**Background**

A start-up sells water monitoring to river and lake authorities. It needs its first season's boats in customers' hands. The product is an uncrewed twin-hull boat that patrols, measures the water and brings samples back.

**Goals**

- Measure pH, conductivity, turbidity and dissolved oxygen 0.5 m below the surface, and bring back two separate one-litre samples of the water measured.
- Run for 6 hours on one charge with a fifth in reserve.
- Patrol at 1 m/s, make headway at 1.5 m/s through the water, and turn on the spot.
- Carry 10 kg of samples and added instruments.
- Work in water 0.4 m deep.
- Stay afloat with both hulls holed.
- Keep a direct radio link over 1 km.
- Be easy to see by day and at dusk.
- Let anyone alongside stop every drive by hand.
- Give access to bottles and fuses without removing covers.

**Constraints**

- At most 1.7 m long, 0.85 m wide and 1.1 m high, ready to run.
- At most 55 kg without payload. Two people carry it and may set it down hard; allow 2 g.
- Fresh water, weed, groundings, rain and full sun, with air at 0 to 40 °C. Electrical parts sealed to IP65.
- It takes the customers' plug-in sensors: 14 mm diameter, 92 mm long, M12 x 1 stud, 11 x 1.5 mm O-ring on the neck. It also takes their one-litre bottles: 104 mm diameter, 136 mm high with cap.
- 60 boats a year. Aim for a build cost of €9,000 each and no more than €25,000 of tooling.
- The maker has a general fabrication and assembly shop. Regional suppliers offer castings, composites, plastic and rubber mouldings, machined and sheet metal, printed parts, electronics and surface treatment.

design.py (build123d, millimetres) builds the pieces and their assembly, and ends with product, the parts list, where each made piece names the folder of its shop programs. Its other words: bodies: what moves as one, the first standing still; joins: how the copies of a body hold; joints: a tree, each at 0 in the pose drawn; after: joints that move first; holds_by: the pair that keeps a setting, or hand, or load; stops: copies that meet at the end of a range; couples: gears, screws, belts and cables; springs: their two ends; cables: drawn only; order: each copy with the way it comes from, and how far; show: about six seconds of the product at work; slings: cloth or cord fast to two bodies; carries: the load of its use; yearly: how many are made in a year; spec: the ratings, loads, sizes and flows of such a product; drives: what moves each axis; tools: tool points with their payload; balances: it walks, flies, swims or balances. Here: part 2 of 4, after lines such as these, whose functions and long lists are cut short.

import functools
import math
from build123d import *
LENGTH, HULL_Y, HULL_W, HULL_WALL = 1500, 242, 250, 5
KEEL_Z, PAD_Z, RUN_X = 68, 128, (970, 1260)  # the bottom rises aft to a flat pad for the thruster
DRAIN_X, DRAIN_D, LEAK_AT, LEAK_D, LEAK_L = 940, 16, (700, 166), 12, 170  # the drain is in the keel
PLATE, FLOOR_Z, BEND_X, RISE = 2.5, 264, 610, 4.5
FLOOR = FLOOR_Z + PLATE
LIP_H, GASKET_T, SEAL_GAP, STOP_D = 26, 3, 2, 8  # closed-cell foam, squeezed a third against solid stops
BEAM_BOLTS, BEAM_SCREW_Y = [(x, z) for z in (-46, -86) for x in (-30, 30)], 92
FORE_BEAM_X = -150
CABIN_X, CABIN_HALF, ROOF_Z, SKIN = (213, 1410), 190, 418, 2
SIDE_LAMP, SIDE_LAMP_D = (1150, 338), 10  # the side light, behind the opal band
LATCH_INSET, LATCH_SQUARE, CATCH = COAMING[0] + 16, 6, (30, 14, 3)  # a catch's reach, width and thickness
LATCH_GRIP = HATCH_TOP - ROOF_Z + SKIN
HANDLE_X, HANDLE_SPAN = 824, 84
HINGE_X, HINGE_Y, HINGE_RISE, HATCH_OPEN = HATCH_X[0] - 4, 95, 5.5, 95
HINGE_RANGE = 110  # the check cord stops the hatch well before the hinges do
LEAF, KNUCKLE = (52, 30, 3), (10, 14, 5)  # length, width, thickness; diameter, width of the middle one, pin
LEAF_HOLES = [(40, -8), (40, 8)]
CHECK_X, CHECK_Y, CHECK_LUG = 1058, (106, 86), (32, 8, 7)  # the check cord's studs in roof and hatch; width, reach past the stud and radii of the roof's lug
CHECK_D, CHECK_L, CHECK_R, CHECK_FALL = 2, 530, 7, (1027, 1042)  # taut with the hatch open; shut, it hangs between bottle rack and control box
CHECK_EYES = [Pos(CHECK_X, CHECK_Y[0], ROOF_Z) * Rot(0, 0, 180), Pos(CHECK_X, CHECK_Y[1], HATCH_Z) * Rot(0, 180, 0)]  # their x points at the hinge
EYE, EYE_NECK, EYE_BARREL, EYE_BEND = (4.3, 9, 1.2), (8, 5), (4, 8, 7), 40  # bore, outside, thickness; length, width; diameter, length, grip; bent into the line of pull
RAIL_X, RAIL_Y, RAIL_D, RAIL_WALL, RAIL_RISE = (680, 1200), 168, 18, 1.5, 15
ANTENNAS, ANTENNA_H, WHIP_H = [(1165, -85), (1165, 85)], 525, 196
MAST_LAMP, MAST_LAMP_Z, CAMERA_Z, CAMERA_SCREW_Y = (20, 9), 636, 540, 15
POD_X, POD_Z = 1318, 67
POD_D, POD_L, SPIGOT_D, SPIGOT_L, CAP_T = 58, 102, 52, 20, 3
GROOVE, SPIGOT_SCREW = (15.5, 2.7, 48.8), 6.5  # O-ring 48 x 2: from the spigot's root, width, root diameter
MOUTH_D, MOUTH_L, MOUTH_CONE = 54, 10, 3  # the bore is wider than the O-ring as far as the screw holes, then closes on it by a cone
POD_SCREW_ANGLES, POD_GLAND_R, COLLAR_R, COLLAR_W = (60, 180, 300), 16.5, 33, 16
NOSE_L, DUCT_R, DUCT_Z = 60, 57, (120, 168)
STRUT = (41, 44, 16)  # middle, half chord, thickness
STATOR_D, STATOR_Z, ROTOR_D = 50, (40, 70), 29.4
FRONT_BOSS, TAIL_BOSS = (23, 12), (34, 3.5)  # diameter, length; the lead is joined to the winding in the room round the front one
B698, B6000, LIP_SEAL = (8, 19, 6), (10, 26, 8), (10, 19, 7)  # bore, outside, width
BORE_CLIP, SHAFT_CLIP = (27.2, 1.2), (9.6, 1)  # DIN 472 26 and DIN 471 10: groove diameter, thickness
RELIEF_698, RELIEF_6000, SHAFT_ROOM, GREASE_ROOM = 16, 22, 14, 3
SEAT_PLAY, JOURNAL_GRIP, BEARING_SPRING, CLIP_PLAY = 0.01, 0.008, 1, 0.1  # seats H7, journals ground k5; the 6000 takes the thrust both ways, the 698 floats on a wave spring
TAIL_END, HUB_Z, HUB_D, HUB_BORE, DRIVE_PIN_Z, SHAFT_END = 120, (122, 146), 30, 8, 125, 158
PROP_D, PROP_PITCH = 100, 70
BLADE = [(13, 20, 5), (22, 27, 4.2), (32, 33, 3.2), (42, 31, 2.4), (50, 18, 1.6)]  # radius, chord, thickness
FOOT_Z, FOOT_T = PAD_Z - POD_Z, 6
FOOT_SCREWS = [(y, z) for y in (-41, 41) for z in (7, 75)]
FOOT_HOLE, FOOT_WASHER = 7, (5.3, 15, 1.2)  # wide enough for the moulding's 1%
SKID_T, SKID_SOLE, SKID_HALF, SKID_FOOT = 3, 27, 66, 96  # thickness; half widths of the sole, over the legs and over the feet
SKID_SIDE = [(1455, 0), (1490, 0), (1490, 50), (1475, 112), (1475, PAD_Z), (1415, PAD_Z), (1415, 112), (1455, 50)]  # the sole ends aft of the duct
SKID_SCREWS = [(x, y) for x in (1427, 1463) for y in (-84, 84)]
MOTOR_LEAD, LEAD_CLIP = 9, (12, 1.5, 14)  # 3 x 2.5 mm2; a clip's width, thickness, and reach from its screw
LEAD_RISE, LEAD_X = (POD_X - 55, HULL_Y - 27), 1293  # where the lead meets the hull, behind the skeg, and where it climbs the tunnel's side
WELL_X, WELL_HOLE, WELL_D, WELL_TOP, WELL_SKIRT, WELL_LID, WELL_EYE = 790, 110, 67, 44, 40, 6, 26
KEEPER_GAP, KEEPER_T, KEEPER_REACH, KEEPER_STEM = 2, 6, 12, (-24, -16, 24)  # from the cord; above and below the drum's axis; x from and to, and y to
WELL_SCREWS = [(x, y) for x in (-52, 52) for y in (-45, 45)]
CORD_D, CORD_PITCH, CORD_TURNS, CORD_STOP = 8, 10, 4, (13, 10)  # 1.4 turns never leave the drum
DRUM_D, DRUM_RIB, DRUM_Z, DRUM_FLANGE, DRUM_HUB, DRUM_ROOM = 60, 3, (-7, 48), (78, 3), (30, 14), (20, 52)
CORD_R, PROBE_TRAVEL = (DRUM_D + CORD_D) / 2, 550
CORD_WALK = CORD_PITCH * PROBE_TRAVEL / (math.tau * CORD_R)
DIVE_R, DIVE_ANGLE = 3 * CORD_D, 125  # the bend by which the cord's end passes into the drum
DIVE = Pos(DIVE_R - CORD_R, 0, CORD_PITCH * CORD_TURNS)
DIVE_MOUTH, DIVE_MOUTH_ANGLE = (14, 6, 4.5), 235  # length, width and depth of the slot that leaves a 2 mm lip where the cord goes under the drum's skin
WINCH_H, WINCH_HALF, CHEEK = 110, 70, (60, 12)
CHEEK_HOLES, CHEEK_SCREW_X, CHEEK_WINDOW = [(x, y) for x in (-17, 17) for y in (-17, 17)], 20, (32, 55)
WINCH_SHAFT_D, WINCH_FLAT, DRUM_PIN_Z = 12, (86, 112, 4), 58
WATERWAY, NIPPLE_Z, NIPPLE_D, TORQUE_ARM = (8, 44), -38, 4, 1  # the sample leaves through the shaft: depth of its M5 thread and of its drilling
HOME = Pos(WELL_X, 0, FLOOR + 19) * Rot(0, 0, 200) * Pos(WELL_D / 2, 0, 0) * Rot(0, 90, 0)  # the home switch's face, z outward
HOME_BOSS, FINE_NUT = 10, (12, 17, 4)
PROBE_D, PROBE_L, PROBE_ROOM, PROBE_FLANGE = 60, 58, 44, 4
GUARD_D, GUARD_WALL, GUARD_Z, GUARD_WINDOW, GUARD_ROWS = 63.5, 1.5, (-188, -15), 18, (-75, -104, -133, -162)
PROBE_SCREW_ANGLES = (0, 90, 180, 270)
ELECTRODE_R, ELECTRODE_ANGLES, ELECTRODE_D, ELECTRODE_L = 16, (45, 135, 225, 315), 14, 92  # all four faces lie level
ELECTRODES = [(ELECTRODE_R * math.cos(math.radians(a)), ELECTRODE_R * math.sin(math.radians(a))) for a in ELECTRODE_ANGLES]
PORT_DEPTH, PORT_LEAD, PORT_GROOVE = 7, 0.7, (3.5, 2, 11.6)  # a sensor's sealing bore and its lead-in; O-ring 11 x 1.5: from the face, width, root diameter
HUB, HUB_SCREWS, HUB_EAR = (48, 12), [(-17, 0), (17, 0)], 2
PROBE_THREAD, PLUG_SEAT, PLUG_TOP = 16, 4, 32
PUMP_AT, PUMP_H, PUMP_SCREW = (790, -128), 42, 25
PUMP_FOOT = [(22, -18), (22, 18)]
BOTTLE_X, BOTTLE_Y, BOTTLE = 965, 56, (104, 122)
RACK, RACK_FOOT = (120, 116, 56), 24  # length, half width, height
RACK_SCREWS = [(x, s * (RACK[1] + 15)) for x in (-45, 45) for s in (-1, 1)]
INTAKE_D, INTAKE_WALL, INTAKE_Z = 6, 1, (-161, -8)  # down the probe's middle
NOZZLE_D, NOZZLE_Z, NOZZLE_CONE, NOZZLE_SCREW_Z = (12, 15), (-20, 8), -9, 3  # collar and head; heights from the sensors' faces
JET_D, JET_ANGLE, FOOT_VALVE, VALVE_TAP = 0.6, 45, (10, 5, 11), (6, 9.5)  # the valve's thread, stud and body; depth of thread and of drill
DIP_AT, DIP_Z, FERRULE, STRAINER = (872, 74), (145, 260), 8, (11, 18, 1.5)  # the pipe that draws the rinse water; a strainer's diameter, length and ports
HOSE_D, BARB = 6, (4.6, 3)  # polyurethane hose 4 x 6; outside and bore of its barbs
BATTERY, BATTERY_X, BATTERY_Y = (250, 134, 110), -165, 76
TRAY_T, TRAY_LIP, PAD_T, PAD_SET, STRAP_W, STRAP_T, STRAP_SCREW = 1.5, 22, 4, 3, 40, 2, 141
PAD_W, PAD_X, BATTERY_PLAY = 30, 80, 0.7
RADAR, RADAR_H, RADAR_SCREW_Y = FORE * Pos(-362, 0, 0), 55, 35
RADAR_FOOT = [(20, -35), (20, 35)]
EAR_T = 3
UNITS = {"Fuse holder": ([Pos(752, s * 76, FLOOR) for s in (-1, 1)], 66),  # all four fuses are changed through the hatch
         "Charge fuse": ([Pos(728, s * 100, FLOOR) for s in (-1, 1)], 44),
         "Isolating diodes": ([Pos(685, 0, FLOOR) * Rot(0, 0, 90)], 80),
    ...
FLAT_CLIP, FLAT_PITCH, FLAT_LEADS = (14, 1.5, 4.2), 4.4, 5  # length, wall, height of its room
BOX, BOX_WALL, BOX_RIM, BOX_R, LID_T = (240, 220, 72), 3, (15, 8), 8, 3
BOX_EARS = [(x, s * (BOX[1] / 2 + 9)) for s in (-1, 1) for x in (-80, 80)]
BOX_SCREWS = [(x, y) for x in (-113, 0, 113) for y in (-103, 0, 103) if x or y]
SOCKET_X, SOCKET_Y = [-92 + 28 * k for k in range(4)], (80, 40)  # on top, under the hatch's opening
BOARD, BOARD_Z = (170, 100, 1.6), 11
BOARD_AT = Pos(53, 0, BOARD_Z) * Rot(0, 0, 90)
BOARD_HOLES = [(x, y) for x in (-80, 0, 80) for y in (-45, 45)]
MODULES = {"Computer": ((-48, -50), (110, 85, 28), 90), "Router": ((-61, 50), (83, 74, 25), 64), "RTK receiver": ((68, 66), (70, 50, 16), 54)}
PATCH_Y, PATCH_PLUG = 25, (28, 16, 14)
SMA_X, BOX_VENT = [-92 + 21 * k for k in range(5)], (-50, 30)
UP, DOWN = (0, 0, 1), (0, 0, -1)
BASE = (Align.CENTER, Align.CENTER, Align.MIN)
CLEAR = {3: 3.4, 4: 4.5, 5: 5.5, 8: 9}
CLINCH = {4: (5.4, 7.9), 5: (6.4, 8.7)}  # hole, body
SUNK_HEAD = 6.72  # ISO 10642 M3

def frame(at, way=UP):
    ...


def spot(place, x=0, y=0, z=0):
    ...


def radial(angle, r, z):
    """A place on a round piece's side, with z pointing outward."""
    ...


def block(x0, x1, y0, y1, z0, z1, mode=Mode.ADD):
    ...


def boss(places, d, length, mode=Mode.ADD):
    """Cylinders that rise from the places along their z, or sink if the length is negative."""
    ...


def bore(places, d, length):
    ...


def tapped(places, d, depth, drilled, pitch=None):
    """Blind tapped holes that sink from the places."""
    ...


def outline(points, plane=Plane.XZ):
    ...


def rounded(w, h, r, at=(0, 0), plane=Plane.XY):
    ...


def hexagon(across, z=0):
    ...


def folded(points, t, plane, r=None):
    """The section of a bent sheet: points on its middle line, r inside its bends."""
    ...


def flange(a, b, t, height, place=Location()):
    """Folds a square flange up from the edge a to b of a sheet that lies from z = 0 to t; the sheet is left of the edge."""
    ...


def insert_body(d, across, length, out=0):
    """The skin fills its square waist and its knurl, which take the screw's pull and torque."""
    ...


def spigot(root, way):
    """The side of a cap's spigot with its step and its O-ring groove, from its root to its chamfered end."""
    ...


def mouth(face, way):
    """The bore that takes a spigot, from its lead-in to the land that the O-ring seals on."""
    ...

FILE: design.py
def seat(bearing, face, way, relief, more=0):
    """A bearing's seat, so much deeper than its width, with its lead-in, its shoulder and the relief for the inner ring."""
    r, depth = (bearing[1] + SEAT_PLAY) / 2, bearing[2] + more
    return [(x, face + way * z) for x, z in ((r + 0.5, 0), (r, 0.5), (r, depth), (relief / 2, depth), (relief / 2, depth + 2))]


def cap_boss(size, root, way):
    d, length = size
    return [(d / 2, root), (d / 2, root + way * (length - 0.5)), (d / 2 - 0.5, root + way * length)]


def pod_screws(r, z):
    return [radial(a, r, z) for a in POD_SCREW_ANGLES]


R_POD, R_MOUTH, R_BORE, R_STATOR = POD_D / 2, MOUTH_D / 2, SPIGOT_D / 2, STATOR_D / 2
POD_SCREW_Z, FRONT_END, TAIL_Z = (SPIGOT_SCREW, POD_L - SPIGOT_SCREW), SPIGOT_L + FRONT_BOSS[1], POD_L - SPIGOT_L
# each from the tube's end inward
TUBE_FORE = [*mouth(0, 1), (R_BORE, SPIGOT_L + 1), (R_STATOR, SPIGOT_L + 2), (R_STATOR, STATOR_Z[1]), (R_STATOR - 1, STATOR_Z[1])]
TUBE_AFT = [*mouth(POD_L, -1), (R_BORE, TAIL_Z - 1), (R_STATOR - 1, TAIL_Z - 1)]
MOTOR_TUBE = [(R_POD, 0), (R_POD, POD_L), *TUBE_AFT, *reversed(TUBE_FORE)]
FRONT_SEAT = seat(B698, FRONT_END, -1, RELIEF_698, BEARING_SPRING)
FRONT_CAP = [(0, -CAP_T), (R_POD - 0.5, -CAP_T), (R_POD, 0.5 - CAP_T), (R_POD, 0), *spigot(0, 1), *cap_boss(FRONT_BOSS, SPIGOT_L, 1), *FRONT_SEAT, (0, FRONT_SEAT[-1][1])]
SEAL_Z = (TAIL_END - 2 * LIP_SEAL[2] - GREASE_ROOM, TAIL_END - LIP_SEAL[2])  # the room between the two seals is packed with grease
TAIL_SEAT = seat(B6000, TAIL_Z - TAIL_BOSS[1], 1, RELIEF_6000, TAIL_BOSS[1])
TAIL_CAP = [(HUB_D / 2, TAIL_END), (R_POD, POD_L + CAP_T + 2), (R_POD, POD_L), *spigot(POD_L, -1), *cap_boss(TAIL_BOSS, TAIL_Z, -1), *TAIL_SEAT, (SHAFT_ROOM / 2, TAIL_SEAT[-1][1]),
            (SHAFT_ROOM / 2, SEAL_Z[0]), (LIP_SEAL[1] / 2, SEAL_Z[0]), (LIP_SEAL[1] / 2, TAIL_END - 1), (LIP_SEAL[1] / 2 + 0.4, TAIL_END)]
SHAFT_START, NUT_SEAT, CLIP_Z = FRONT_END - B698[2], HUB_Z[1], TAIL_Z + B6000[2]
LAND_Z = (CLIP_Z + SHAFT_CLIP[1] + CLIP_PLAY, TAIL_END - 0.5)
R_698, R_6000, R_LAND, R_HUB, R_COLLAR = (B698[0] + JOURNAL_GRIP) / 2, (B6000[0] + JOURNAL_GRIP) / 2, B6000[0] / 2 - 0.01, HUB_BORE / 2, 7
# each from the shaft's end inward; the seals' lips pass clear over the pin's hole, and a cone leads them onto their land
SHAFT_FORE = [(3.5, SHAFT_START), (R_698, SHAFT_START + 0.5), (R_698, FRONT_END), (5.5, FRONT_END), (5.5, FRONT_END + 2), (5.98, FRONT_END + 3), (5.98, STATOR_Z[1]), (R_COLLAR, STATOR_Z[1])]
SHAFT_THREAD = [(2.3, SHAFT_END), (3, SHAFT_END - 0.7), (3, NUT_SEAT + 2), (2.3, NUT_SEAT + 2), (2.3, NUT_SEAT)]
SHAFT_AFT = [(R_HUB - 0.3, NUT_SEAT), (R_HUB, NUT_SEAT - 0.3), (R_HUB, HUB_Z[0]), (R_LAND, LAND_Z[1]), (R_LAND, LAND_Z[0]), (SHAFT_CLIP[0] / 2, LAND_Z[0]), (SHAFT_CLIP[0] / 2, CLIP_Z),
             (R_6000, CLIP_Z), (R_6000, TAIL_Z), (R_COLLAR, TAIL_Z)]
PROPELLER_SHAFT = [(0, SHAFT_START), *SHAFT_FORE, *reversed(SHAFT_THREAD + SHAFT_AFT), (0, SHAFT_END)]
CAP_TAP, GLAND_TAP, LEAD_D = (10, 12.5), (9, 13), MOTOR_LEAD + 0.5  # depth of thread and of drill


def make_motor_tube():
    with BuildPart() as p:
        revolve(outline(MOTOR_TUBE), Axis.Z)
        bore([place for z in POD_SCREW_Z for place in pod_screws(R_POD, z)], CLEAR[4], -5)
    return p.part


def make_front_cap():
    gland = [frame((POD_GLAND_R, 0, -CAP_T), DOWN)]
    with BuildPart() as p:
        revolve(outline(FRONT_CAP), Axis.Z)
        tapped(pod_screws(R_MOUTH, POD_SCREW_Z[0]), 4, *CAP_TAP)
        tapped(gland, 16, *GLAND_TAP, pitch=1.5)
        bore(gland, LEAD_D, -CAP_T - SPIGOT_L)
    return p.part


def make_tail_cap():
    with BuildPart() as p:
        revolve(outline(TAIL_CAP), Axis.Z)
        bore([(0, 0, TAIL_Z)], BORE_CLIP[0], -BORE_CLIP[1] - CLIP_PLAY)
        tapped(pod_screws(R_MOUTH, POD_SCREW_Z[1]), 4, *CAP_TAP)
    return p.part


def make_propeller_shaft():
    with BuildPart() as p:
        revolve(outline(PROPELLER_SHAFT), Axis.Z)
        bore([radial(0, 10, DRIVE_PIN_Z)], 3, -20)
    return p.part


def make_port_propeller():
    """Left-handed: the two propellers turn outward going ahead."""
    (z0, z1), sections = HUB_Z, []
    for r, chord, thickness in BLADE:
        with BuildSketch(Plane.YZ.offset(r)) as s:
            with Locations((0, (z0 + z1) / 2)):
                Ellipse(chord / 2, thickness / 2, rotation=-math.degrees(math.atan2(PROP_PITCH, 2 * math.pi * r)))
        sections.append(s.sketch)
    with BuildPart() as blade:
        loft(sections)
        boss([(0, 0, z0)], PROP_D, z1 - z0, Mode.INTERSECT)
    with BuildPart() as p:
        revolve(outline([(0, z0), (HUB_D / 2 + 2, z0), (HUB_D / 2 + 2, z1 - 3), (HUB_D / 2 - 3, z1), (0, z1)]), Axis.Z)
        with PolarLocations(0, 3):
            add(blade.part)
        bore([(0, 0, z0)], HUB_BORE + 0.3, z1 - z0)
        block(-10.5, 10.5, -1.6, 1.6, z0, DRIVE_PIN_Z + 1.5, Mode.SUBTRACT)
    return p.part


def make_starboard_propeller():
    return mirror(make_port_propeller(), Plane.XZ)


R_SLEEVE = R_POD + 0.3


def collar_screws(z):
    seats = pod_screws(COLLAR_R + 1, z)
    boss(seats, 10, -3)
    bore(seats, CLEAR[4], -6)


def fairing(r, nose, end):
    """Half the section of a bullet: an elliptic nose ahead of the front cap, and a cylinder behind it."""
    with BuildSketch(Plane.XZ) as s:
        with Locations((0, -CAP_T)):
            Ellipse(r, nose)
            Rectangle(r, nose, align=(Align.MIN, Align.MAX), mode=Mode.INTERSECT)
            Rectangle(r, end + CAP_T, align=Align.MIN)
    return s.sketch


def make_pylon():
    """Nose fairing, two collars, strut and foot; the motor tube stays bare between the collars, for cooling."""
    middle, half, thick = STRUT
    with BuildPart() as p:
        revolve(fairing(COLLAR_R, NOSE_L, COLLAR_W), Axis.Z)
        boss([(0, 0, middle + half)], 2 * COLLAR_R, -COLLAR_W)
        with BuildSketch(Plane.YZ.offset(R_SLEEVE + 1)):
            with Locations((0, middle)):
                Ellipse(thick / 2, half)
        extrude(amount=FOOT_Z - R_SLEEVE - 2)
        extrude(rounded(100, 2 * half + 8, 14, (0, middle), Plane.YZ.offset(FOOT_Z)), -FOOT_T)
        collar_screws(POD_SCREW_Z[0])
        revolve(fairing(R_SLEEVE, NOSE_L - 3, POD_L), Axis.Z, mode=Mode.SUBTRACT)
        extrude(rounded(24, 26, 8, (0, LEAD_RISE[0] - POD_X + 7), Plane.YZ.offset(POD_GLAND_R - 6)), COLLAR_R, mode=Mode.SUBTRACT)  # the lead's way up
        bore([frame((FOOT_Z, y, z), (1, 0, 0)) for y, z in FOOT_SCREWS], FOOT_HOLE, -FOOT_T)
    return p.part


def make_duct():
    """The nozzle round the propeller, on three swept fins that shed weed."""
    r, (z0, z1), root = PROP_D / 2 + 2, DUCT_Z, POD_L - COLLAR_W
    with BuildPart() as p:
        with BuildSketch(Plane.XZ):
            with BuildLine():
                Polyline((DUCT_R - 4, z0 + 2), (r, z0 + 8), (r, z1), (r + 2, z1), (DUCT_R, z0 + 8), (DUCT_R, z0 + 2))
                ThreePointArc((DUCT_R, z0 + 2), (DUCT_R - 2, z0), (DUCT_R - 4, z0 + 2))
            make_face()
        revolve(axis=Axis.Z)
        fin = [(R_SLEEVE + 1, root + 1), (COLLAR_R + 1, root + 1), (DUCT_R - 1.5, z0 - 4), (DUCT_R - 1.5, z0 + 6), (r + 1, z0 + 6), (R_SLEEVE + 1, POD_L - 1)]
        for angle in POD_SCREW_ANGLES:
            extrude(outline(fin, Plane.XZ.rotated((0, 0, angle + 60))), 2, both=True)
        boss([(0, 0, root)], 2 * COLLAR_R, COLLAR_W)
        collar_screws(POD_SCREW_Z[1])
        bore([(0, 0, root)], 2 * R_SLEEVE, COLLAR_W)
    return p.part


def make_skid():
    """A hoop under the duct, edge on to the flow and level with the skeg: with the bow lifted the boat stands on it, and the duct stays clear."""
    middle = SKID_T / 2
    side = [(SKID_SOLE, middle), (SKID_HALF - middle, SKID_HALF - SKID_SOLE), (SKID_HALF - middle, PAD_Z - middle), (SKID_FOOT, PAD_Z - middle)]
    with BuildPart() as p:
        extrude(folded([(-y, z) for y, z in reversed(side)] + side, SKID_T, Plane.YZ.offset(POD_X), SKID_T + 1), LENGTH - POD_X, dir=(1, 0, 0))
        extrude(outline(SKID_SIDE), HULL_W / 2, both=True, mode=Mode.INTERSECT)
        bore([(x, y, PAD_Z) for x, y in SKID_SCREWS], FOOT_HOLE, -SKID_T)
    return p.part


# ---------------------------------------------------------------- winch and probe
R_SHAFT, JOURNAL = WINCH_SHAFT_D / 2 - 0.02, WINCH_HALF + B6000[2]
# each from the shaft's end inward
WINCH_IDLE = [(4.5, -JOURNAL), (R_6000, 0.5 - JOURNAL), (R_6000, -WINCH_HALF), (R_SHAFT - 0.3, -WINCH_HALF), (R_SHAFT, 0.3 - WINCH_HALF)]
WINCH_DRIVE = [(4.5, WINCH_FLAT[1]), (R_LAND, WINCH_FLAT[1] - 0.5), (R_LAND, JOURNAL + 1), (R_6000, JOURNAL + 0.5), (R_6000, WINCH_HALF), (R_SHAFT - 0.3, WINCH_HALF), (R_SHAFT, WINCH_HALF - 0.3)]
WINCH_SHAFT = [(0, -JOURNAL), *WINCH_IDLE, *reversed(WINCH_DRIVE), (0, WINCH_FLAT[1])]
R_FLANGE, R_RIB, R_DRUM_HUB = DRUM_FLANGE[0] / 2, DRUM_D / 2 + DRUM_RIB, DRUM_HUB[0] / 2
DRUM_ENDS = (DRUM_Z[0] - DRUM_FLANGE[1], DRUM_Z[1] + DRUM_FLANGE[1])
DRUM_TOP, R_DRUM_BORE = DRUM_ENDS[1] + DRUM_HUB[1], WINCH_SHAFT_D / 2 + 0.1
DRUM = [(R_DRUM_BORE + 0.5, DRUM_ENDS[0]), (DRUM_ROOM[0] / 2, DRUM_ENDS[0]), (DRUM_ROOM[0] / 2, DRUM_Z[1]), (DRUM_ROOM[1] / 2, DRUM_Z[1]), (DRUM_ROOM[1] / 2, DRUM_ENDS[0]),
        (R_FLANGE, DRUM_ENDS[0]), (R_FLANGE, DRUM_Z[0]), (R_RIB, DRUM_Z[0]), (R_RIB, DRUM_Z[1]), (R_FLANGE, DRUM_Z[1]), (R_FLANGE, DRUM_ENDS[1]), (R_DRUM_HUB, DRUM_ENDS[1]),
        (R_DRUM_HUB, DRUM_TOP - 1), (R_DRUM_HUB - 1, DRUM_TOP), (R_DRUM_BORE, DRUM_TOP), (R_DRUM_BORE, DRUM_ENDS[0] + 0.5)]
R_PROBE = PROBE_D / 2
PROBE_BORE = [*mouth(-PROBE_L, 1), (R_BORE, PROBE_ROOM - PROBE_L)]
PROBE_BODY = [(PROBE_THREAD / 2, 0), (R_PROBE - 8, 0), (R_PROBE, -10), (R_PROBE, -PROBE_L), *PROBE_BORE, (PROBE_THREAD / 2, PROBE_ROOM - PROBE_L)]
SENSOR_FACE, PLATE_TOP = -PROBE_L - PROBE_FLANGE, SPIGOT_L - PROBE_L
SENSOR_PLATE = [(0, SENSOR_FACE), (R_PROBE - 0.5, SENSOR_FACE), (R_PROBE, SENSOR_FACE + 0.5), (R_PROBE, -PROBE_L), *spigot(-PROBE_L, 1), (0, PLATE_TOP)]
CHEEK_TAP, PLATE_TAP, HUB_TAP, ELECTRODE_STUD, ELECTRODE_PIN = (13, 16), (12.5, 15), (7, 8.5), 22, (6, 8)
PORTS = [frame((x, y, SENSOR_FACE), DOWN) for x, y in ELECTRODES]
R_PORT, R_PORT_MOUTH = ELECTRODE_D / 2, ELECTRODE_D / 2 + PORT_LEAD * math.tan(math.radians(30))
TIPS = SENSOR_FACE - ELECTRODE_L
(R_NOZZLE, R_JET_HEAD), PIPE_SEAT, PIPE_BORE = (d / 2 for d in NOZZLE_D), INTAKE_Z[0] - TIPS, INTAKE_D + 0.1
NOZZLE = [(R_NOZZLE - 0.5, NOZZLE_Z[1]), (R_NOZZLE, NOZZLE_Z[1] - 0.5), (R_NOZZLE, NOZZLE_CONE), (R_JET_HEAD, NOZZLE_CONE + R_NOZZLE - R_JET_HEAD), (R_JET_HEAD, NOZZLE_Z[0])]
JETS = [Rot(0, 0, a) * Pos((R_NOZZLE + R_JET_HEAD) / 2, 0, (NOZZLE[2][1] + NOZZLE[3][1]) / 2) * Rot(0, JET_ANGLE, 0) for a in ELECTRODE_ANGLES]  # square to the cone, each at the middle of a face
NOZZLE_SCREW, VALVE_SEAT = radial(0, R_NOZZLE, NOZZLE_SCREW_Z), frame((0, 0, NOZZLE_Z[0]), DOWN)


def probe_screws(r):
    return [radial(a, r, SPIGOT_SCREW - PROBE_L) for a in PROBE_SCREW_ANGLES]


def guard_windows():
    return [radial(30 + 60 * k, GUARD_D / 2, z) for z in GUARD_ROWS for k in range(6)]


def cheek_outline():
    """About the shaft, with its foot toward +y."""
    with BuildSketch() as s:
        Circle(CHEEK[0] / 2)
        Rectangle(CHEEK[0], WINCH_H, align=(Align.CENTER, Align.MIN))
        with Locations((0, CHEEK_WINDOW[1])):
            Circle(CHEEK_WINDOW[0] / 2, mode=Mode.SUBTRACT)
    return s.sketch


def cheek_screws():
    return [frame((s * CHEEK_SCREW_X, WINCH_H, -CHEEK[1] / 2), (0, 1, 0)) for s in (-1, 1)]


def make_winch_cheek():
    """The bore behind the bearing is cut in line with its seat, and centres the gearbox."""
    with BuildPart() as p:
        extrude(cheek_outline(), -CHEEK[1])
        revolve(outline([(0, 0), *seat(B6000, 0, -1, RELIEF_6000)[:-1], (RELIEF_6000 / 2, -CHEEK[1]), (0, -CHEEK[1])]), Axis.Z, mode=Mode.SUBTRACT)
        bore(CHEEK_HOLES, CLEAR[4], -CHEEK[1])
        tapped(cheek_screws(), 5, *CHEEK_TAP)
    return p.part


def make_winch_shaft():
    z0, z1, flat = WINCH_FLAT
    with BuildPart() as p:
        revolve(outline(WINCH_SHAFT), Axis.Z)
        block(flat, 10, -10, 10, z0, z1, Mode.SUBTRACT)
        bore([radial(0, 10, DRUM_PIN_Z)], 4, -20)
        tapped([frame((0, 0, -JOURNAL), DOWN)], 5, *WATERWAY)
        bore([radial(0, 0, NIPPLE_Z)], NIPPLE_D, WINCH_SHAFT_D)
    return p.part


def groove_turn():
    """One turn of the cord's groove, from the place where the cord leaves it."""
    r = CORD_D / 2 + 0.3
    with BuildPart() as p:
        with BuildLine() as path:
            Helix(CORD_PITCH, CORD_PITCH, DRUM_D / 2 + r)
        with BuildSketch(Plane.XZ):
            with Locations((DRUM_D / 2 + r, 0)):
                Circle(r)
        sweep(path=path.line, is_frenet=True)
    return Rot(0, 0, 180) * p.part


def dive(d):
    with BuildPart() as p:
        with BuildSketch(Plane.XZ):
            with Locations((-DIVE_R, 0)):
                Circle(d / 2)
        revolve(axis=Axis.Z, revolution_arc=DIVE_ANGLE)
    return DIVE * p.part


def make_drum():
    """A grooved cup. The cord lies in one layer and hangs plumb from it; its end passes inside, to a stop on a boss."""
    turn, sleeve, way = groove_turn(), dive(CORD_STOP[0] + 1), dive(CORD_D + 1)
    with BuildPart() as anchor:
        add(sleeve)
        boss([(0, 0, 0)], DRUM_D - 2, DRUM_Z[1], Mode.INTERSECT)
    with BuildPart() as p:
        revolve(outline(DRUM), Axis.Z)
        add(anchor.part)
        for k in range(CORD_TURNS):
            add(Pos(0, 0, k * CORD_PITCH) * turn, mode=Mode.SUBTRACT)
        bore([frame((-CORD_R, -1, 0), (0, 1, 0))], CORD_D + 1, R_FLANGE)
        add(way, mode=Mode.SUBTRACT)
        with BuildSketch(Plane(radial(DIVE_MOUTH_ANGLE, R_RIB, DIVE.position.Z))):
            SlotOverall(*DIVE_MOUTH[:2], rotation=90)
        extrude(amount=DIVE_MOUTH[2], both=True, mode=Mode.SUBTRACT)
        bore([radial(0, 20, DRUM_PIN_Z)], 4, -40)
    return p.part


def make_well():
    """A hood over the deck's hole: its flared skirt leads the probe in, and its ceiling is the upper stop.
    The slot in the ceiling lets the cord walk along the drum, so that it is never drawn across the groove,
    and the fence on top keeps a slack cord in the groove."""
    r, flare, top = WELL_D / 2, WELL_HOLE / 2 - 4, WELL_TOP + WELL_LID
    home = Pos(-WELL_X, 0, -FLOOR) * HOME
    (back, front, stem_y), face = KEEPER_STEM, -CORD_D / 2 - KEEPER_GAP
    knee, low, high = WELL_TOP + PLUG_TOP + 4, WINCH_H - KEEPER_REACH, WINCH_H + KEEPER_REACH
    with BuildPart() as keeper:
        extrude(outline([(back, top), (front, top), (front, knee), (face, low), (face, high), (face - KEEPER_T, high), (back, knee)]), DRUM_Z[1], both=True)
        extrude(outline([(DRUM_Z[0], top), (stem_y, top), (DRUM_Z[1], low), (DRUM_Z[1], high), (DRUM_Z[0], high)], Plane.YZ), WELL_D, both=True, mode=Mode.INTERSECT)
    with BuildPart() as p:
        extrude(rounded(122, 108, 9), EAR_T)
        extrude(rounded(80, 124, 9), EAR_T)
        revolve(outline([(0, top), (r + 2, top), (r + 3, top - 1), (r + 3, 0), (flare + 3, -WELL_SKIRT), (0, -WELL_SKIRT)]), Axis.Z)
        boss([home * Pos(0, 0, HOME_BOSS)], 26, -HOME_BOSS - 4)
        revolve(outline([(0, WELL_TOP), (r, WELL_TOP), (r, 0), (flare, -WELL_SKIRT), (0, -WELL_SKIRT)]), Axis.Z, mode=Mode.SUBTRACT)
        with BuildSketch(Plane.XY.offset(WELL_TOP)) as slot:
            Circle(WELL_EYE / 2)
            SlotCenterPoint((0, CORD_WALK / 2), (0, CORD_WALK - 1), CORD_D + 4)
            fillet(slot.vertices().filter_by(lambda v: abs(v.X) > CORD_D / 2 and WELL_EYE / 4 < v.Y < WELL_EYE / 2), 6)
        extrude(amount=WELL_LID, mode=Mode.SUBTRACT)
        fillet([e for z in (WELL_TOP, top) for f in p.faces().filter_by(Plane.XY) if abs(f.center().Z - z) < 0.01 for w in f.inner_wires() for e in w.edges()], 2)
        add(keeper.part)
        extrude(home * hexagon(FINE_NUT[1] + 0.4, FINE_NUT[2]), -10, mode=Mode.SUBTRACT)
        bore([home], 12.5, HOME_BOSS)
        bore(WELL_SCREWS, CLEAR[4], EAR_T)
    return p.part


def make_rinse_nozzle():
    """It sits on the intake pipe's end. Pumping backward shuts the foot valve under it, and four jets of 4.7 m/s wash the sensors' faces from below."""
    with BuildPart() as p:
        revolve(outline([(0, NOZZLE_Z[1]), *NOZZLE, (0, NOZZLE_Z[0])]), Axis.Z)
        bore([(0, 0, PIPE_SEAT)], PIPE_BORE, NOZZLE_Z[1] - PIPE_SEAT)
        bore([VALVE_SEAT], INTAKE_D - 2 * INTAKE_WALL, NOZZLE_Z[0] - PIPE_SEAT)
        tapped([VALVE_SEAT], FOOT_VALVE[0], *VALVE_TAP, pitch=1)
        bore(JETS, JET_D, -4)
        bore([NOZZLE_SCREW], 3, -R_NOZZLE)
    return p.part


def make_probe_body():
    with BuildPart() as p:
        revolve(outline(PROBE_BODY), Axis.Z)
        bore(probe_screws(R_PROBE), CLEAR[4], -6)
    return p.part


def make_sensor_plate():
    """Each sensor's O-ring seals in a plain bore ahead of its thread. The intake pipe's gland, in the middle, is set in thread sealant."""
    with BuildPart() as p:
        revolve(outline(SENSOR_PLATE), Axis.Z)
        bore([frame((0, 0, SENSOR_FACE), DOWN), *PORTS], 12, -PROBE_FLANGE - SPIGOT_L)
        bore(PORTS, ELECTRODE_D, -PORT_DEPTH)
        with Locations(*PORTS):
            Cone(R_PORT, R_PORT_MOUTH, PORT_LEAD, align=(Align.CENTER, Align.CENTER, Align.MAX), mode=Mode.SUBTRACT)
        tapped(probe_screws(R_MOUTH), 4, *PLATE_TAP)
        tapped([(x, y, PLATE_TOP) for x, y in HUB_SCREWS], 3, *HUB_TAP)
    return p.part


def make_probe_guard():
    with BuildPart() as p:
        boss([(0, 0, GUARD_Z[0])], GUARD_D, GUARD_Z[1] - GUARD_Z[0])
        bore([(0, 0, GUARD_Z[0])], GUARD_D - 2 * GUARD_WALL, GUARD_Z[1] - GUARD_Z[0])
        bore(probe_screws(GUARD_D / 2), CLEAR[4], -5)
        bore(guard_windows(), GUARD_WINDOW, -8)
    return p.part

# ---------------------------------------------------------------- brackets, trays and control box
def angle_bracket(width, height, foot, holes):
    """The upright's face is x = 0, and the foot runs toward +x."""
    middle = PLATE / 2
    with BuildPart() as p:
        extrude(folded([(foot[0][0] + 10, middle), (middle, middle), (middle, height)], PLATE, Plane.XZ), width / 2, both=True)
        bore(foot, CLEAR[4], PLATE)
        for y, z, d in holes:
            bore([frame((0, y, z), (1, 0, 0))], d, PLATE)
    return p.part


def make_pump_bracket():
    return angle_bracket(66, PUMP_H + 30, PUMP_FOOT, [(0, PUMP_H, 30), *((s * PUMP_SCREW, PUMP_H, CLEAR[4]) for s in (-1, 1))])


def make_radar_bracket():
    return angle_bracket(96, RADAR_H + 25, RADAR_FOOT, [(0, RADAR_H, 20), *((s * RADAR_SCREW_Y, RADAR_H, CLEAR[4]) for s in (-1, 1))])


def hat(half, height, foot, t):
    """The middle line of a hat section, from its outer sizes."""
    side = [(half + foot, t / 2), (half - t / 2, t / 2), (half - t / 2, height - t / 2)]
    return [(-x, z) for x, z in side] + side[::-1]


def make_bottle_rack():
    length, half, height = RACK
    with BuildPart() as p:
        extrude(folded(hat(half + 6, height, RACK_FOOT - 6, SKIN), SKIN, Plane.YZ), length / 2, both=True)
        bore([(0, s * BOTTLE_Y, height) for s in (-1, 1)], BOTTLE[0] + 2, -SKIN)
        bore(RACK_SCREWS, CLEAR[4], SKIN)
    return p.part


def pipe(ends):
    with BuildPart() as p:
        boss([(0, 0, 0)], INTAKE_D, ends[1] - ends[0])
        bore([(0, 0, 0)], INTAKE_D - 2 * INTAKE_WALL, ends[1] - ends[0])
    return p.part


def make_intake_pipe():
    return pipe(INTAKE_Z)


def make_dip_pipe():
    return pipe(DIP_Z)


SCREW_RELIEFS = [(FORE_BEAM_X - BATTERY_X, s * (BEAM_SCREW_Y - BATTERY_Y)) for s in (-1, 1)]


def make_battery_tray():
    half, end = BATTERY[1] / 2 + BATTERY_PLAY - TRAY_T, STRAP_SCREW + 10
    with BuildPart() as p:
        extrude(rounded(2 * end, 2 * half, 6), TRAY_T)
        flange((-100, -half), (100, -half), TRAY_T, TRAY_LIP)
        flange((100, half), (-100, half), TRAY_T, TRAY_LIP)
        bore([(s * STRAP_SCREW, 0) for s in (-1, 1)], CLEAR[5], TRAY_T)
        bore(SCREW_RELIEFS, 12, TRAY_T)
    return p.part


def make_battery_pad():
    with BuildPart() as p:
        extrude(rounded(PAD_W, BATTERY[1] - 10, 4), PAD_T)
    return p.part


def make_battery_strap():
    half = BATTERY[0] / 2 + BATTERY_PLAY + STRAP_T
    with BuildPart() as p:
        extrude(folded(hat(half, PAD_SET + BATTERY[2] + STRAP_T, STRAP_SCREW + 10 - half, STRAP_T), STRAP_T, Plane.XZ), STRAP_W / 2, both=True)
        bore([(s * STRAP_SCREW, 0) for s in (-1, 1)], CLEAR[5], STRAP_T)
    return p.part


def box_outline(inset=0, z=0):
    return rounded(BOX[0] - 2 * inset, BOX[1] - 2 * inset, max(BOX_R - inset, 4), plane=Plane.XY.offset(z))


# In the box's own frame, z pointing out of it. The first eight sockets are to port.
BOX_SOCKETS = [frame((x, -s * y, 0), DOWN) for s in (-1, 1) for x in SOCKET_X for y in SOCKET_Y]
BOX_SMAS = [frame((x, 0, 0), DOWN) for x in SMA_X]
BOX_BREATHER = frame((BOX_VENT[0], BOX[1] / 2, BOX_VENT[1]), (0, 1, 0))
BOARD_POSTS = [BOARD_AT * Pos(x, y, 0) for x, y in BOARD_HOLES]
RIM_POSTS = [Pos(x, y, BOX[2] + SEAL_GAP) for x, y in BOX_SCREWS]


def make_control_box():
    h, (rim, rim_t) = BOX[2], BOX_RIM
    with BuildPart() as p:
        extrude(box_outline(), h)
        extrude(box_outline(BOX_WALL, BOX_WALL), h - rim_t - BOX_WALL, mode=Mode.SUBTRACT)
        extrude(box_outline(rim, h), -rim_t, mode=Mode.SUBTRACT)
        boss(BOARD_POSTS, 9, -BOARD_Z)
        boss(RIM_POSTS, STOP_D, -SEAL_GAP)
        bore([*BOX_SOCKETS, BOX_BREATHER], 12.5, -BOX_WALL)
        bore(BOX_SMAS, 6.5, -BOX_WALL)
        bore(BOARD_POSTS + RIM_POSTS, 4, -6.5)
    return p.part


def make_box_gasket():
    with BuildPart() as p:
        extrude(box_outline(), GASKET_T)
        extrude(box_outline(BOX_RIM[0]), GASKET_T, mode=Mode.SUBTRACT)
        bore(BOX_SCREWS, STOP_D + 0.2, GASKET_T)
    return p.part


MODULE_SCREWS = [(x + s * span / 2, y) for (x, y), _, span in MODULES.values() for s in (-1, 1)]


LID_SCREWS = [frame((x, y, 0), DOWN) for x, y in BOX_SCREWS + MODULE_SCREWS]


def make_box_lid():
    """It carries the modules, and is bedded on the deck with heat-conducting compound; the deck is cooled in the shade over the water."""
    with BuildPart() as p:
        extrude(box_outline(), LID_T)
        for x, y in BOX_EARS:
            extrude(rounded(22, 28, 5, (x, y - math.copysign(6, y))), LID_T)
        bore(BOX_EARS, CLEAR[4], LID_T)
        with Locations(*LID_SCREWS):
            CounterSinkHole(CLEAR[3] / 2, SUNK_HEAD / 2, LID_T, 90)
    return p.part


def make_main_board():
    with BuildPart() as p:
        extrude(rounded(*BOARD[:2], 3), BOARD[2])
        bore(BOARD_HOLES, 3.2, BOARD[2])
    return p.part


# ---------------------------------------------------------------- standard parts
def shank(d, length):
    return [(0, -length), (0.39 * d, -length), (d / 2, 0.12 * d - length), (d / 2, 0)]


def cap_screw(d, length):
    r = {4: 3.5, 5: 4.25, 8: 6.5}[d]
    with BuildPart() as p:
        revolve(outline([*shank(d, length), (r, 0), (r, 0.9 * d), (r - 0.09 * d, d), (0, d)]), Axis.Z)
        extrude(hexagon(0.75 * d, d), -0.55 * d, mode=Mode.SUBTRACT)
    return p.part


def button_screw(d, length):
    r, h = 0.95 * d, 0.55 * d
    with BuildPart() as p:
        revolve(outline([*shank(d, length), (r, 0), (r, 0.15 * h), (0.9 * r, 0.4 * h), (0.45 * r, h), (0, h)]), Axis.Z)
        extrude(hexagon(0.6 * d, h), -0.6 * h, mode=Mode.SUBTRACT)
    return p.part


def set_screw(d, length):
    with BuildPart() as p:
        revolve(outline([*shank(d, length), (0, 0)]), Axis.Z)
        extrude(hexagon(d / 2), -0.4 * d, mode=Mode.SUBTRACT)
    return p.part


def sunk_screw(d, length):
    r = SUNK_HEAD / 2
    with BuildPart() as p:
        revolve(outline([*shank(d, length)[:-1], (d / 2, d / 2 - r), (r, 0), (0, 0)]), Axis.Z)
        extrude(hexagon(2), -1.1, mode=Mode.SUBTRACT)
    return p.part


def turned(*profile):
    with BuildPart() as p:
        revolve(outline(profile), Axis.Z)
    return p.part


def ring(bore_d, outside, width, z=0):
    return turned((bore_d / 2, z), (outside / 2, z), (outside / 2, z + width), (bore_d / 2, z + width))


def nut(d, across, height, collar=0):
    with BuildPart() as p:
        extrude(hexagon(across), height)
        if collar:
            boss([(0, 0, height)], 0.94 * across, collar)
        bore([(0, 0, 0)], d, height + collar)
    return p.part


def clinch_nut(d):
    hole, body = CLINCH[d]
    return turned((d / 2, -0.9), (hole / 2, -0.9), (hole / 2, 0), (body / 2, 0), (body / 2, 2), (d / 2, 2))


def clinch_stud(d, length):
    return turned((0, 0), (d / 2, 0), (d / 2, length - 0.12 * d), (0.39 * d, length), (0, length))


def blind_insert(d, across, length):
    body = insert_body(d, across, length)
    with BuildPart() as p:
        add(body)
        bore([(0, 0, 0)], d, 2 - length)
    return p.part


def circlip(bore_d, outside, t):
    with BuildPart() as p:
        add(ring(bore_d, outside, t))
        block(0, outside, -bore_d / 10, bore_d / 10, 0, t, Mode.SUBTRACT)
    return p.part


def dowel(d, length):
    return turned((0, 0), (d / 2 - 0.3, 0), (d / 2, 0.3), (d / 2, length - 0.3), (d / 2 - 0.3, length), (0, length))


def spring_pin(d, length):
    with BuildPart() as p:
        add(dowel(d + 0.08, length))
        bore([(0, 0, 0)], 0.6 * d, length)
        block(0, d, -0.2, 0.2, 0, length, Mode.SUBTRACT)
    return p.part


def inner_ring(bore_d, outside, width):
    return ring(bore_d, bore_d + 0.32 * (outside - bore_d), width)


def outer_ring(bore_d, outside, width):
    return ring(bore_d + 0.32 * (outside - bore_d) + 0.6, outside, width)


def o_ring(bore_d, cord):
    with BuildPart() as p:
        Torus((bore_d + cord) / 2, cord / 2)
    return p.part


def gland(d, across, height, cable):
    cap = 0.56 * across
    with BuildPart() as p:
        revolve(outline([(0, -8), (d / 2, -8), (d / 2, 5.5), (cap, 5.5), (cap, height - 6), (0.4 * across, height), (0, height)]), Axis.Z)
        extrude(hexagon(across), 3.5)
        bore([(0, 0, -8)], cable, height + 8)
    return p.part


# ---------------------------------------------------------------- bought units
def studded(d, length, *body):
    """A round fitting: its threaded stud below z = 0, its body above."""
    return turned((0, -length), (d / 2, -length), (d / 2, 0), *body, (0, body[-1][1]))


def make_tall_antenna():
    return studded(16, 18, (11, 0), (11, 10), (9.5, 12), (9.5, 50), (8, 54), (8, ANTENNA_H - 3), (5, ANTENNA_H))


def make_whip_antenna():
    return studded(6.35, 12, (6.5, 0), (6.5, 22), (5, 26), (4.5, 90), (3, WHIP_H - 2), (2, WHIP_H))


def make_gnss_antenna():
    with BuildPart() as p:
        boss([(0, 0, 0)], 54, 25)
        fillet(p.edges().sort_by(Axis.Z)[-1], 8)
        boss([(0, 0, 0)], 12, -16)
    return p.part


def make_antenna_seal():
    return ring(12.5, 55, GASKET_T)


def make_vent():
    return studded(12, 10, (16, 0), (16, 5), (13, 8))


def make_latch_housing():
    # the cam inside, which swings the catch 4 lower and draws it up at the end of the turn, is left out
    return turned((4.1, 0.2 - LATCH_GRIP), (8, 0.2 - LATCH_GRIP), (8, 0), (11, 0), (10, 2), (4.1, 2))


def make_hatch_knob():
    with BuildPart() as p:
        revolve(outline([(0, -LATCH_GRIP), (4, -LATCH_GRIP), (4, 2.1), (6, 2.1), (6, 6), (11, 7), (11, 13), (9, 15), (0, 15)]), Axis.Z)
        bore([Rot(0, 0, 60 * k) * Pos(12.5, 0, 6) for k in range(6)], 6, 10)
        extrude(rounded(LATCH_SQUARE, LATCH_SQUARE, 0.8, plane=Plane.XY.offset(-LATCH_GRIP)), 0.2 - CATCH[2])
        bore([(0, 0, -LATCH_GRIP - CATCH[2])], 4, 9)
    return p.part


def hinge_leaf(way):
    """Its origin is under the pin. The roof's leaf runs toward -x, and has the outer knuckles and the pin."""
    (length, width, t), (d, middle, pin) = LEAF, KNUCKLE
    along = lambda y: [frame((0, y, HINGE_RISE), (0, 1, 0))]
    knuckles = [(-middle / 2, middle / 2)] if way > 0 else [(-width / 2, -middle / 2 - 0.2), (middle / 2 + 0.2, width / 2)]
    with BuildPart() as p:
        extrude(rounded(length - 7, width, 3, (way * (length + 7) / 2, 0)), t)
        for y0, y1 in knuckles:
            boss(along(y0), d, y1 - y0)
            block(*sorted((0, way * 12)), y0, y1, 0, t)
        if way > 0:
            with Locations(Pos(0, 0, HINGE_RISE) * Rot(0, HINGE_RANGE, 0)):  # the lug that stops it on the other leaf
                block(-d, 0, *knuckles[0], t - HINGE_RISE, 2)
            bore(along(-width / 2), pin + 0.1, width)
        else:
            boss(along(-width / 2), pin, width)
        bore([(way * x, y, 0) for x, y in LEAF_HOLES], CLEAR[4], t)
    return p.part


EYE_MOUTH = Pos(EYE_NECK[0] - 1.5, 0, EYE_BARREL[0] / 2) * Rot(0, 90 - EYE_BEND, 0) * Pos(0, 0, EYE_BARREL[1])


def make_check_eye():
    (hole, outside, t), (neck, width), (barrel, length, swaged) = EYE, EYE_NECK, EYE_BARREL
    with BuildPart() as p:
        boss([(0, 0, 0)], outside, t)
        block(0, neck, -width / 2, width / 2, 0, t)
        boss([EYE_MOUTH], barrel, -length)
        bore([EYE_MOUTH], CHECK_D, -swaged)
        bore([(0, 0, 0)], hole, t)
    return p.part


def check_run(y):
    """From inside one eye down to the deck, along it as far as y and back, and up into the other."""
    first, last = (eye * EYE_MOUTH for eye in CHECK_EYES)
    (x0, x1), (y0, y1), low, over, below = CHECK_FALL, CHECK_Y, FLOOR + CHECK_D, spot(first, z=3), spot(last, z=14)
    with BuildLine() as line:
        FilletPolyline(spot(first, z=-EYE_BARREL[2]), over, (below.X - 2, y0, over.Z), (x0, y0, low), (x0, y, low), (x1, y, low), (x1, y1, low), below,
                       spot(last, z=-EYE_BARREL[2]), radius=CHECK_R)
    return line.wire()


def make_check_cord():
    """It takes a push on the open hatch off the hinges and the roof."""
    path = check_run((check_run(0).length - CHECK_L) / 2 - EYE_BARREL[2])
    with BuildPart() as p:
        with BuildSketch(Plane(path @ 0, z_dir=path % 0)):
            Circle(CHECK_D / 2)
        sweep(path=path)
    return p.part


def make_handle():
    half = HANDLE_SPAN / 2
    with BuildPart() as p:
        boss([(s * half, 0, 0) for s in (-1, 1)], 13, 27)
        boss([frame((-half, 0, 21), (1, 0, 0))], 8, HANDLE_SPAN)
        bore([(s * half, 0, 0) for s in (-1, 1)], 4, 10)
    return p.part


def make_rail_cap():
    return studded(RAIL_D - 2 * RAIL_WALL + 0.5, 12, (RAIL_D / 2, 0), (RAIL_D / 2, 3), (7, 7), (3, 9))


def make_camera():
    with BuildPart() as p:
        extrude(rounded(42, 40, 4), -16)
        revolve(outline([(0, -16), (15, -16), (14, -26), (11, -26), (9, -24), (0, -23)]), Axis.Z)
        boss([(0, 0, 0)], 10, 10)
        bore([(s * CAMERA_SCREW_Y, 0, 0) for s in (-1, 1)], 3, -8)
    return p.part


def make_mast_lamp():
    with BuildPart() as p:
        extrude(rounded(MAST_LAMP[0] - 0.6, MAST_LAMP[1] - 0.6, 2, plane=Plane.XY.offset(-1)), SKIN + 1)
        block(-13, 13, -7, 7, SKIN, SKIN + 8)
    return p.part


def make_side_lamp():
    return studded(SIDE_LAMP_D - 0.4, SKIN - 0.2, (10, 0), (10, 6), (4, 8))


def make_drain_plug():
    plug = studded(DRAIN_D + 0.4, 12, (12, 0), (12, 1), (7, 3))
    with BuildPart() as p:
        add(plug)
        extrude(hexagon(4, 3), -3, mode=Mode.SUBTRACT)
    return p.part


def make_leak_sensor():
    return turned((0, -LEAK_L), (4, -LEAK_L), (4, -9), (LEAK_D / 2 + 0.5, -HULL_WALL), (LEAK_D / 2 + 0.5, 0), (8, 0), (8, 14), (0, 14))


def p_clip(d, size, screw):
    width, t, reach = size
    loop = [frame((reach, -width / 2, d / 2 + t), (0, 1, 0))]
    with BuildPart() as p:
        extrude(rounded(reach + 6, width, 2, (reach / 2 - 3, 0)), t)
        boss(loop, d + 2 * t - 0.2, width)
        bore(loop, d, width)
        bore([(0, 0, 0)], CLEAR[screw], t)
    return p.part


def make_flat_clip():
    """Its lid snaps shut over the leads."""
    (length, wall, room), half = FLAT_CLIP, FLAT_LEADS * FLAT_PITCH / 2
    with BuildPart() as p:
        extrude(rounded(length, 2 * (half + wall), 1), room + 2 * wall)
        block(-length, length, -half, half, wall, wall + room, Mode.SUBTRACT)
        block(-length, length, half - 0.5, half, wall, room + 2 * wall, Mode.SUBTRACT)
    return p.part


def make_motor_socket():
    """A bulkhead socket with its keyed plug in it."""
    return studded(20, 12, (12, 0), (12, 4), (10, 4), (10, 7), (11.5, 7), (11.5, 22), (9, 24), (7, 40))


def make_stator():
    (z0, z1), inside = STATOR_Z, ROTOR_D / 2 + 0.4
    return turned((inside, z0), (inside + 1, z0), (inside + 1, z0 - 6), (R_STATOR - 2, z0 - 6), (R_STATOR - 2, z0), (R_STATOR - 0.02, z0), (R_STATOR - 0.02, z1), (R_STATOR - 2, z1),
                  (R_STATOR - 2, z1 + 6), (inside + 1, z1 + 6), (inside + 1, z1), (inside, z1))


def make_rotor():
    return ring(12, ROTOR_D, STATOR_Z[1] - STATOR_Z[0], STATOR_Z[0])


def make_lip_seal():
    shaft, outside, width = LIP_SEAL[0] - 0.2, LIP_SEAL[1] + 0.2, LIP_SEAL[2]
    return turned((shaft / 2, 4), (shaft / 2 + 1.5, 0), (outside / 2, 0), (outside / 2, width), (outside / 2 - 1.2, width), (outside / 2 - 1.2, 1.5), (shaft / 2 + 2.2, 1.5), (shaft / 2 + 1.6, 5.5), (shaft / 2, 5.5))


def make_winch_gearmotor():
    """Worm gearbox about z, on a pilot in the cheek, with the NEMA 17 stepper hanging toward +y."""
    with BuildPart() as p:
        extrude(rounded(52, 56, 6), 44)
        extrude(rounded(42, 42, 5, (12, 22), Plane.XZ.offset(-28)), -48)
        revolve(outline([(0, -3), (RELIEF_6000 / 2 - 0.5, -3), (RELIEF_6000 / 2 - 0.02, -2.5), (RELIEF_6000 / 2 - 0.02, 0), (0, 0)]), Axis.Z)
        bore([(0, 0, 4)], 20.2, 32)
        bore([(0, 0, -3)], 11, 7)
        bore(CHEEK_HOLES, 4, 11)
    return p.part


def make_winch_gearmotor_output():
    with BuildPart() as p:
        boss([(0, 0, 5)], 20, 30)
        with BuildSketch():
            Circle(5.02)
            with Locations((WINCH_FLAT[2] + 0.03, 0)):
                Rectangle(5, 12, align=(Align.MIN, Align.CENTER), mode=Mode.SUBTRACT)
        extrude(amount=36, mode=Mode.SUBTRACT)
    return p.part


def make_slip_ring_stator():
    with BuildPart() as p:
        extrude(rounded(44, 44, 4), 8)
        boss([(0, 0, 0)], 36, 22)
        bore([(0, 0, 0)], 22.2, 22)
        bore(CHEEK_HOLES, 4, 8)
    return p.part


def make_slip_ring_rotor():
    return ring(2 * R_SHAFT, 22, 25, 1)


def make_union_spindle():
    """Its origin is at the shaft's end, and z points away from it."""
    with BuildPart() as p:
        revolve(outline([(0, -6), (2.5, -6), (2.5, 0), (4.5, 0), (4.5, 6), (3, 6), (3, 20), (0, 20)]), Axis.Z)
        extrude(hexagon(10, 6), 4)
        bore([(0, 0, -6)], BARB[1], 26)
    return p.part


ARM_HOLES = [(x, y) for x, y in CHEEK_HOLES if y < 0]


def make_union_body():
    """It rides on its spindle, and a thin arm under two of the cheek's screws keeps it from turning."""
    face = CHEEK[1] - B6000[2]
    with BuildPart() as p:
        boss([(0, 0, 10.2)], 16, 18)
        boss([frame((0, 0, 23), (1, 0, 0))], BARB[0], 20)
        extrude(rounded(44, 10, 3, (0, ARM_HOLES[0][1]), Plane.XY.offset(face)), TORQUE_ARM)
        block(-4, 4, -13, -12, face, 15)
        block(-4, 4, -13, -7, 14, 15)
        bore([(0, 0, 10)], 6.1, 15)
        bore([frame((0, 0, 23), (1, 0, 0))], BARB[1], 20)
        bore([(x, y, face) for x, y in ARM_HOLES], CLEAR[4], TORQUE_ARM)
    return p.part


def make_shaft_nipple():
    r = NIPPLE_D / 2 - 0.02
    return turned((1.4, -3.5), (r, -3.5), (r, 0), (2.8, 0), (2.8, 1.5), (1.7, 1.5), (1.7, 7), (2, 7), (1.7, 10), (1.4, 10))


def make_home_switch():
    return turned((0, 0), (6, 0), (6, 32), (4, 36), (0, 36))


def electrode(tip):
    """It is screwed in by its hexagon, with a box spanner through the guard's open end, until its neck seats; its concentric plug turns in the hub."""
    (at, width, groove), neck, nose = PORT_GROOVE, R_PORT - 0.05, ELECTRODE_L - 24
    with BuildPart() as p:
        add(turned((0, -ELECTRODE_STUD), (6, -ELECTRODE_STUD), (6, -PORT_DEPTH), (neck, -PORT_DEPTH), (neck, -at - width / 2), (groove / 2, -at - width / 2), (groove / 2, width / 2 - at),
                   (neck, width / 2 - at), (neck, 0), (R_PORT, 0), (R_PORT, nose), (tip / 2, nose), (tip / 2, ELECTRODE_L - 2), (tip / 2 - 1.5, ELECTRODE_L), (0, ELECTRODE_L)))
        extrude(hexagon(12, nose), 8)
        boss([(0, 0, -ELECTRODE_STUD)], ELECTRODE_PIN[0], -ELECTRODE_PIN[1])
    return p.part


def make_sensor_hub():
    with BuildPart() as p:
        boss([(0, 0, 0)], *HUB)
        bore([(0, 0, 0)], INTAKE_D + 2, HUB[1])
        bore(ELECTRODES, ELECTRODE_PIN[0] + 0.1, 7)
        bore(HUB_SCREWS, CLEAR[3], HUB_EAR)
        bore([(x, y, HUB_EAR) for x, y in HUB_SCREWS], 8, HUB[1])
    return p.part


def make_probe_socket():
    """Four contacts round a water port, which ends in a ferrule for the intake pipe."""
    with BuildPart() as p:
        revolve(outline([(0, -20), (5, -20), (5, -12), (PROBE_THREAD / 2, -12), (PROBE_THREAD / 2, 0), (7, 0), (7, PLUG_SEAT + 10), (0, PLUG_SEAT + 10)]), Axis.Z)
        extrude(hexagon(19), PLUG_SEAT)
        bore([(0, 0, INTAKE_Z[1])], INTAKE_D, -12)
        bore([(0, 0, INTAKE_Z[1])], BARB[1], PLUG_TOP)
    return p.part


def make_cord_plug():
    """Moulded onto the cord and its braid; its screwed sleeve carries the probe."""
    return turned((7, PLUG_SEAT), (10, PLUG_SEAT), (10, 18), (8, 20), (5.5, PLUG_TOP), (BARB[1] / 2, PLUG_TOP), (BARB[1] / 2, PLUG_SEAT + 10), (7, PLUG_SEAT + 10))


def make_pump():
    with BuildPart() as p:
        boss([(0, 0, 0)], 64, 28)
        boss([(0, 0, 0)], 28, -72)
        boss([frame((s * 20, 20, 17), (0, 1, 0)) for s in (-1, 1)], BARB[0], 24)
        bore([(0, 0, 9)], 44, 16)
        bore([(0, 0, -10)], 6.1, 20)
        bore([(s * PUMP_SCREW, 0, 0) for s in (-1, 1)], 4, 8)
        bore([(0, 0, 25)], 36, 3)
    return p.part


def make_pump_rotor():
    with BuildPart() as p:
        boss([(0, 0, -9)], 6, 33)
        boss([(0, 0, 10)], 36, 2)
        boss([Rot(0, 0, 120 * k) * Pos(13, 0, 12) for k in range(3)], 13, 12)
    return p.part


def make_foot_valve():
    # its disc and its gauze are left out
    d, stud, length = FOOT_VALVE
    with BuildPart() as p:
        add(studded(d, stud, (STRAINER[0] / 2, 0), (STRAINER[0] / 2, length)))
        extrude(hexagon(12), 4)
        bore([(0, 0, -stud)], 4, stud + length - 1)
        bore([radial(a, d, length - 3.5) for a in (0, 60, 120)], STRAINER[2], -2 * d)
    return p.part


def make_dip_strainer():
    # its origin is at the pipe's end, and its gauze is left out
    d, length, port = STRAINER
    with BuildPart() as p:
        boss([(0, 0, FERRULE)], d, -length)
        bore([(0, 0, 0)], INTAKE_D - 0.2, FERRULE)
        bore([(0, 0, 0)], 4, FERRULE + 1 - length)
        bore([radial(a, d, -5) for a in (0, 60, 120)], port, -2 * d)
    return p.part


def make_dip_fitting():
    """Its head lies under the deck, with a ferrule for the pipe."""
    seat = FLOOR_Z - DIP_Z[1]
    with BuildPart() as p:
        add(studded(12, 10, (6, seat + FERRULE)))
        extrude(hexagon(17), 4)
        boss([(0, 0, -10)], BARB[0], -10)
        bore([(0, 0, seat)], INTAKE_D, FERRULE)
        bore([(0, 0, seat)], BARB[1], -seat - 20)
    return p.part


def make_bottle():
    d, h = BOTTLE
    with BuildPart() as p:
        revolve(outline([(0, 0), (d / 2 - 3, 0), (d / 2, 3), (d / 2, h), (d / 2 - 6, h + 4), (d / 2 - 6, h + 14), (0, h + 14), (0, h + 12), (d / 2 - 8, h + 12), (d / 2 - 8, h + 3),
                         (d / 2 - 1, h - 1), (d / 2 - 1, 4), (d / 2 - 4, 1), (0, 1)]), Axis.Z)
        boss([frame((-d / 2 + 7, 0, h + 9), (-1, 0, 0))], BARB[0], 12)
        bore([frame((-d / 2 + 9, 0, h + 9), (-1, 0, 0))], BARB[1], 14)
        bore([(20, 0, h + 12)], 2, 2)
    return p.part


BATTERY_TERMINALS = [(-42, 85), (42, 85), (42, 45)]  # plus, minus, charge


def make_battery():
    l, w, h = BATTERY
    with BuildPart() as p:
        Box(l, w, h, align=BASE)
        fillet(p.edges(), 5)
        boss([frame((l / 2, y, z), (1, 0, 0)) for y, z in BATTERY_TERMINALS], 20, 16)
    return p.part


def make_radar():
    with BuildPart() as p:
        extrude(rounded(64, 100, 8), -20)
        boss([(0, 0, 0)], 14, 12)
        bore([(0, s * RADAR_SCREW_Y, 0) for s in (-1, 1)], 4, -8)
    return p.part


def eared(name, width, height, studs=(), stud=(8, 7)):
    """A case on a base with a screw hole at each end, and its terminals on top."""
    span = UNITS[name][1]
    with BuildPart() as p:
        extrude(rounded(span + 12, width, 4), EAR_T)
        extrude(rounded(span - 14, width, 3), height)
        if studs:
            boss([(x, 0, height) for x in studs], *stud)
        bore([(s * span / 2, 0, 0) for s in (-1, 1)], CLEAR[4], EAR_T)
    return p.part


def make_valve_manifold():
    with BuildPart() as p:
        add(eared("Valve manifold", 24, 22, (-28, 0, 28), (22, 32)))
        boss([*((x, 0, 54) for x in (-28, 0, 28)), frame((-28, 12, 14), (0, 1, 0))], BARB[0], 10)
    return p.part


def make_main_switch():
    with BuildPart() as p:
        revolve(outline([(0, -30), (22, -30), (22, 0), (11, 0), (11, 12), (0, 12)]), Axis.Z)
        extrude(rounded(20, 7, 3), 28)
        boss([(0, s * 12, -30) for s in (-1, 1)], 16, -13)  # boots over the studs
    return p.part


def make_stop_button():
    return studded(22, 36, (14, 0), (14, 5), (9, 6), (9, 14), (19, 15), (19, 20), (12, 25))


def make_control_fuse():
    return studded(12, 28, (8, 0), (8, 3), (6.5, 3), (6.5, 11), (5.5, 12))


def make_charge_socket():
    return studded(22, 26, (15, 0), (15, 4), (13, 4), (13, 16), (11, 18))


def make_socket():
    """A panel socket with its keyed plug in it."""
    return studded(12, 12, (8.5, 0), (8.5, 4), (6, 4), (6, 8), (7.5, 8), (7.5, 20), (6, 21), (4, 34))


def module(name):
    (_, y), (l, w, h), span = MODULES[name]
    with BuildPart() as p:
        extrude(rounded(l, w, 4), h)
        if name != "RTK receiver":  # the patch lead's RJ45 plug
            with Locations((l / 2, math.copysign(PATCH_Y, y) - y, h / 2)):
                Box(*PATCH_PLUG, align=(Align.MIN, Align.CENTER, Align.CENTER))
        bore([(s * span / 2, 0, 0) for s in (-1, 1)], 3, 8)
    return p.part


# ---------------------------------------------------------------- places
FLIP = Rot(180, 0, 0)
SIDES = {"port": -1, "starboard": 1}


def lifted(places, z):
    return [place * Pos(0, 0, z) for place in places]


def under(places, z):
    """Turned over, on the far face of a sheet of that thickness."""
    return [place * Pos(0, 0, -z) * FLIP for place in places]


def on_roof(spots, z=ROOF_Z):
    return [Pos(x, y, z) for x, y in spots]
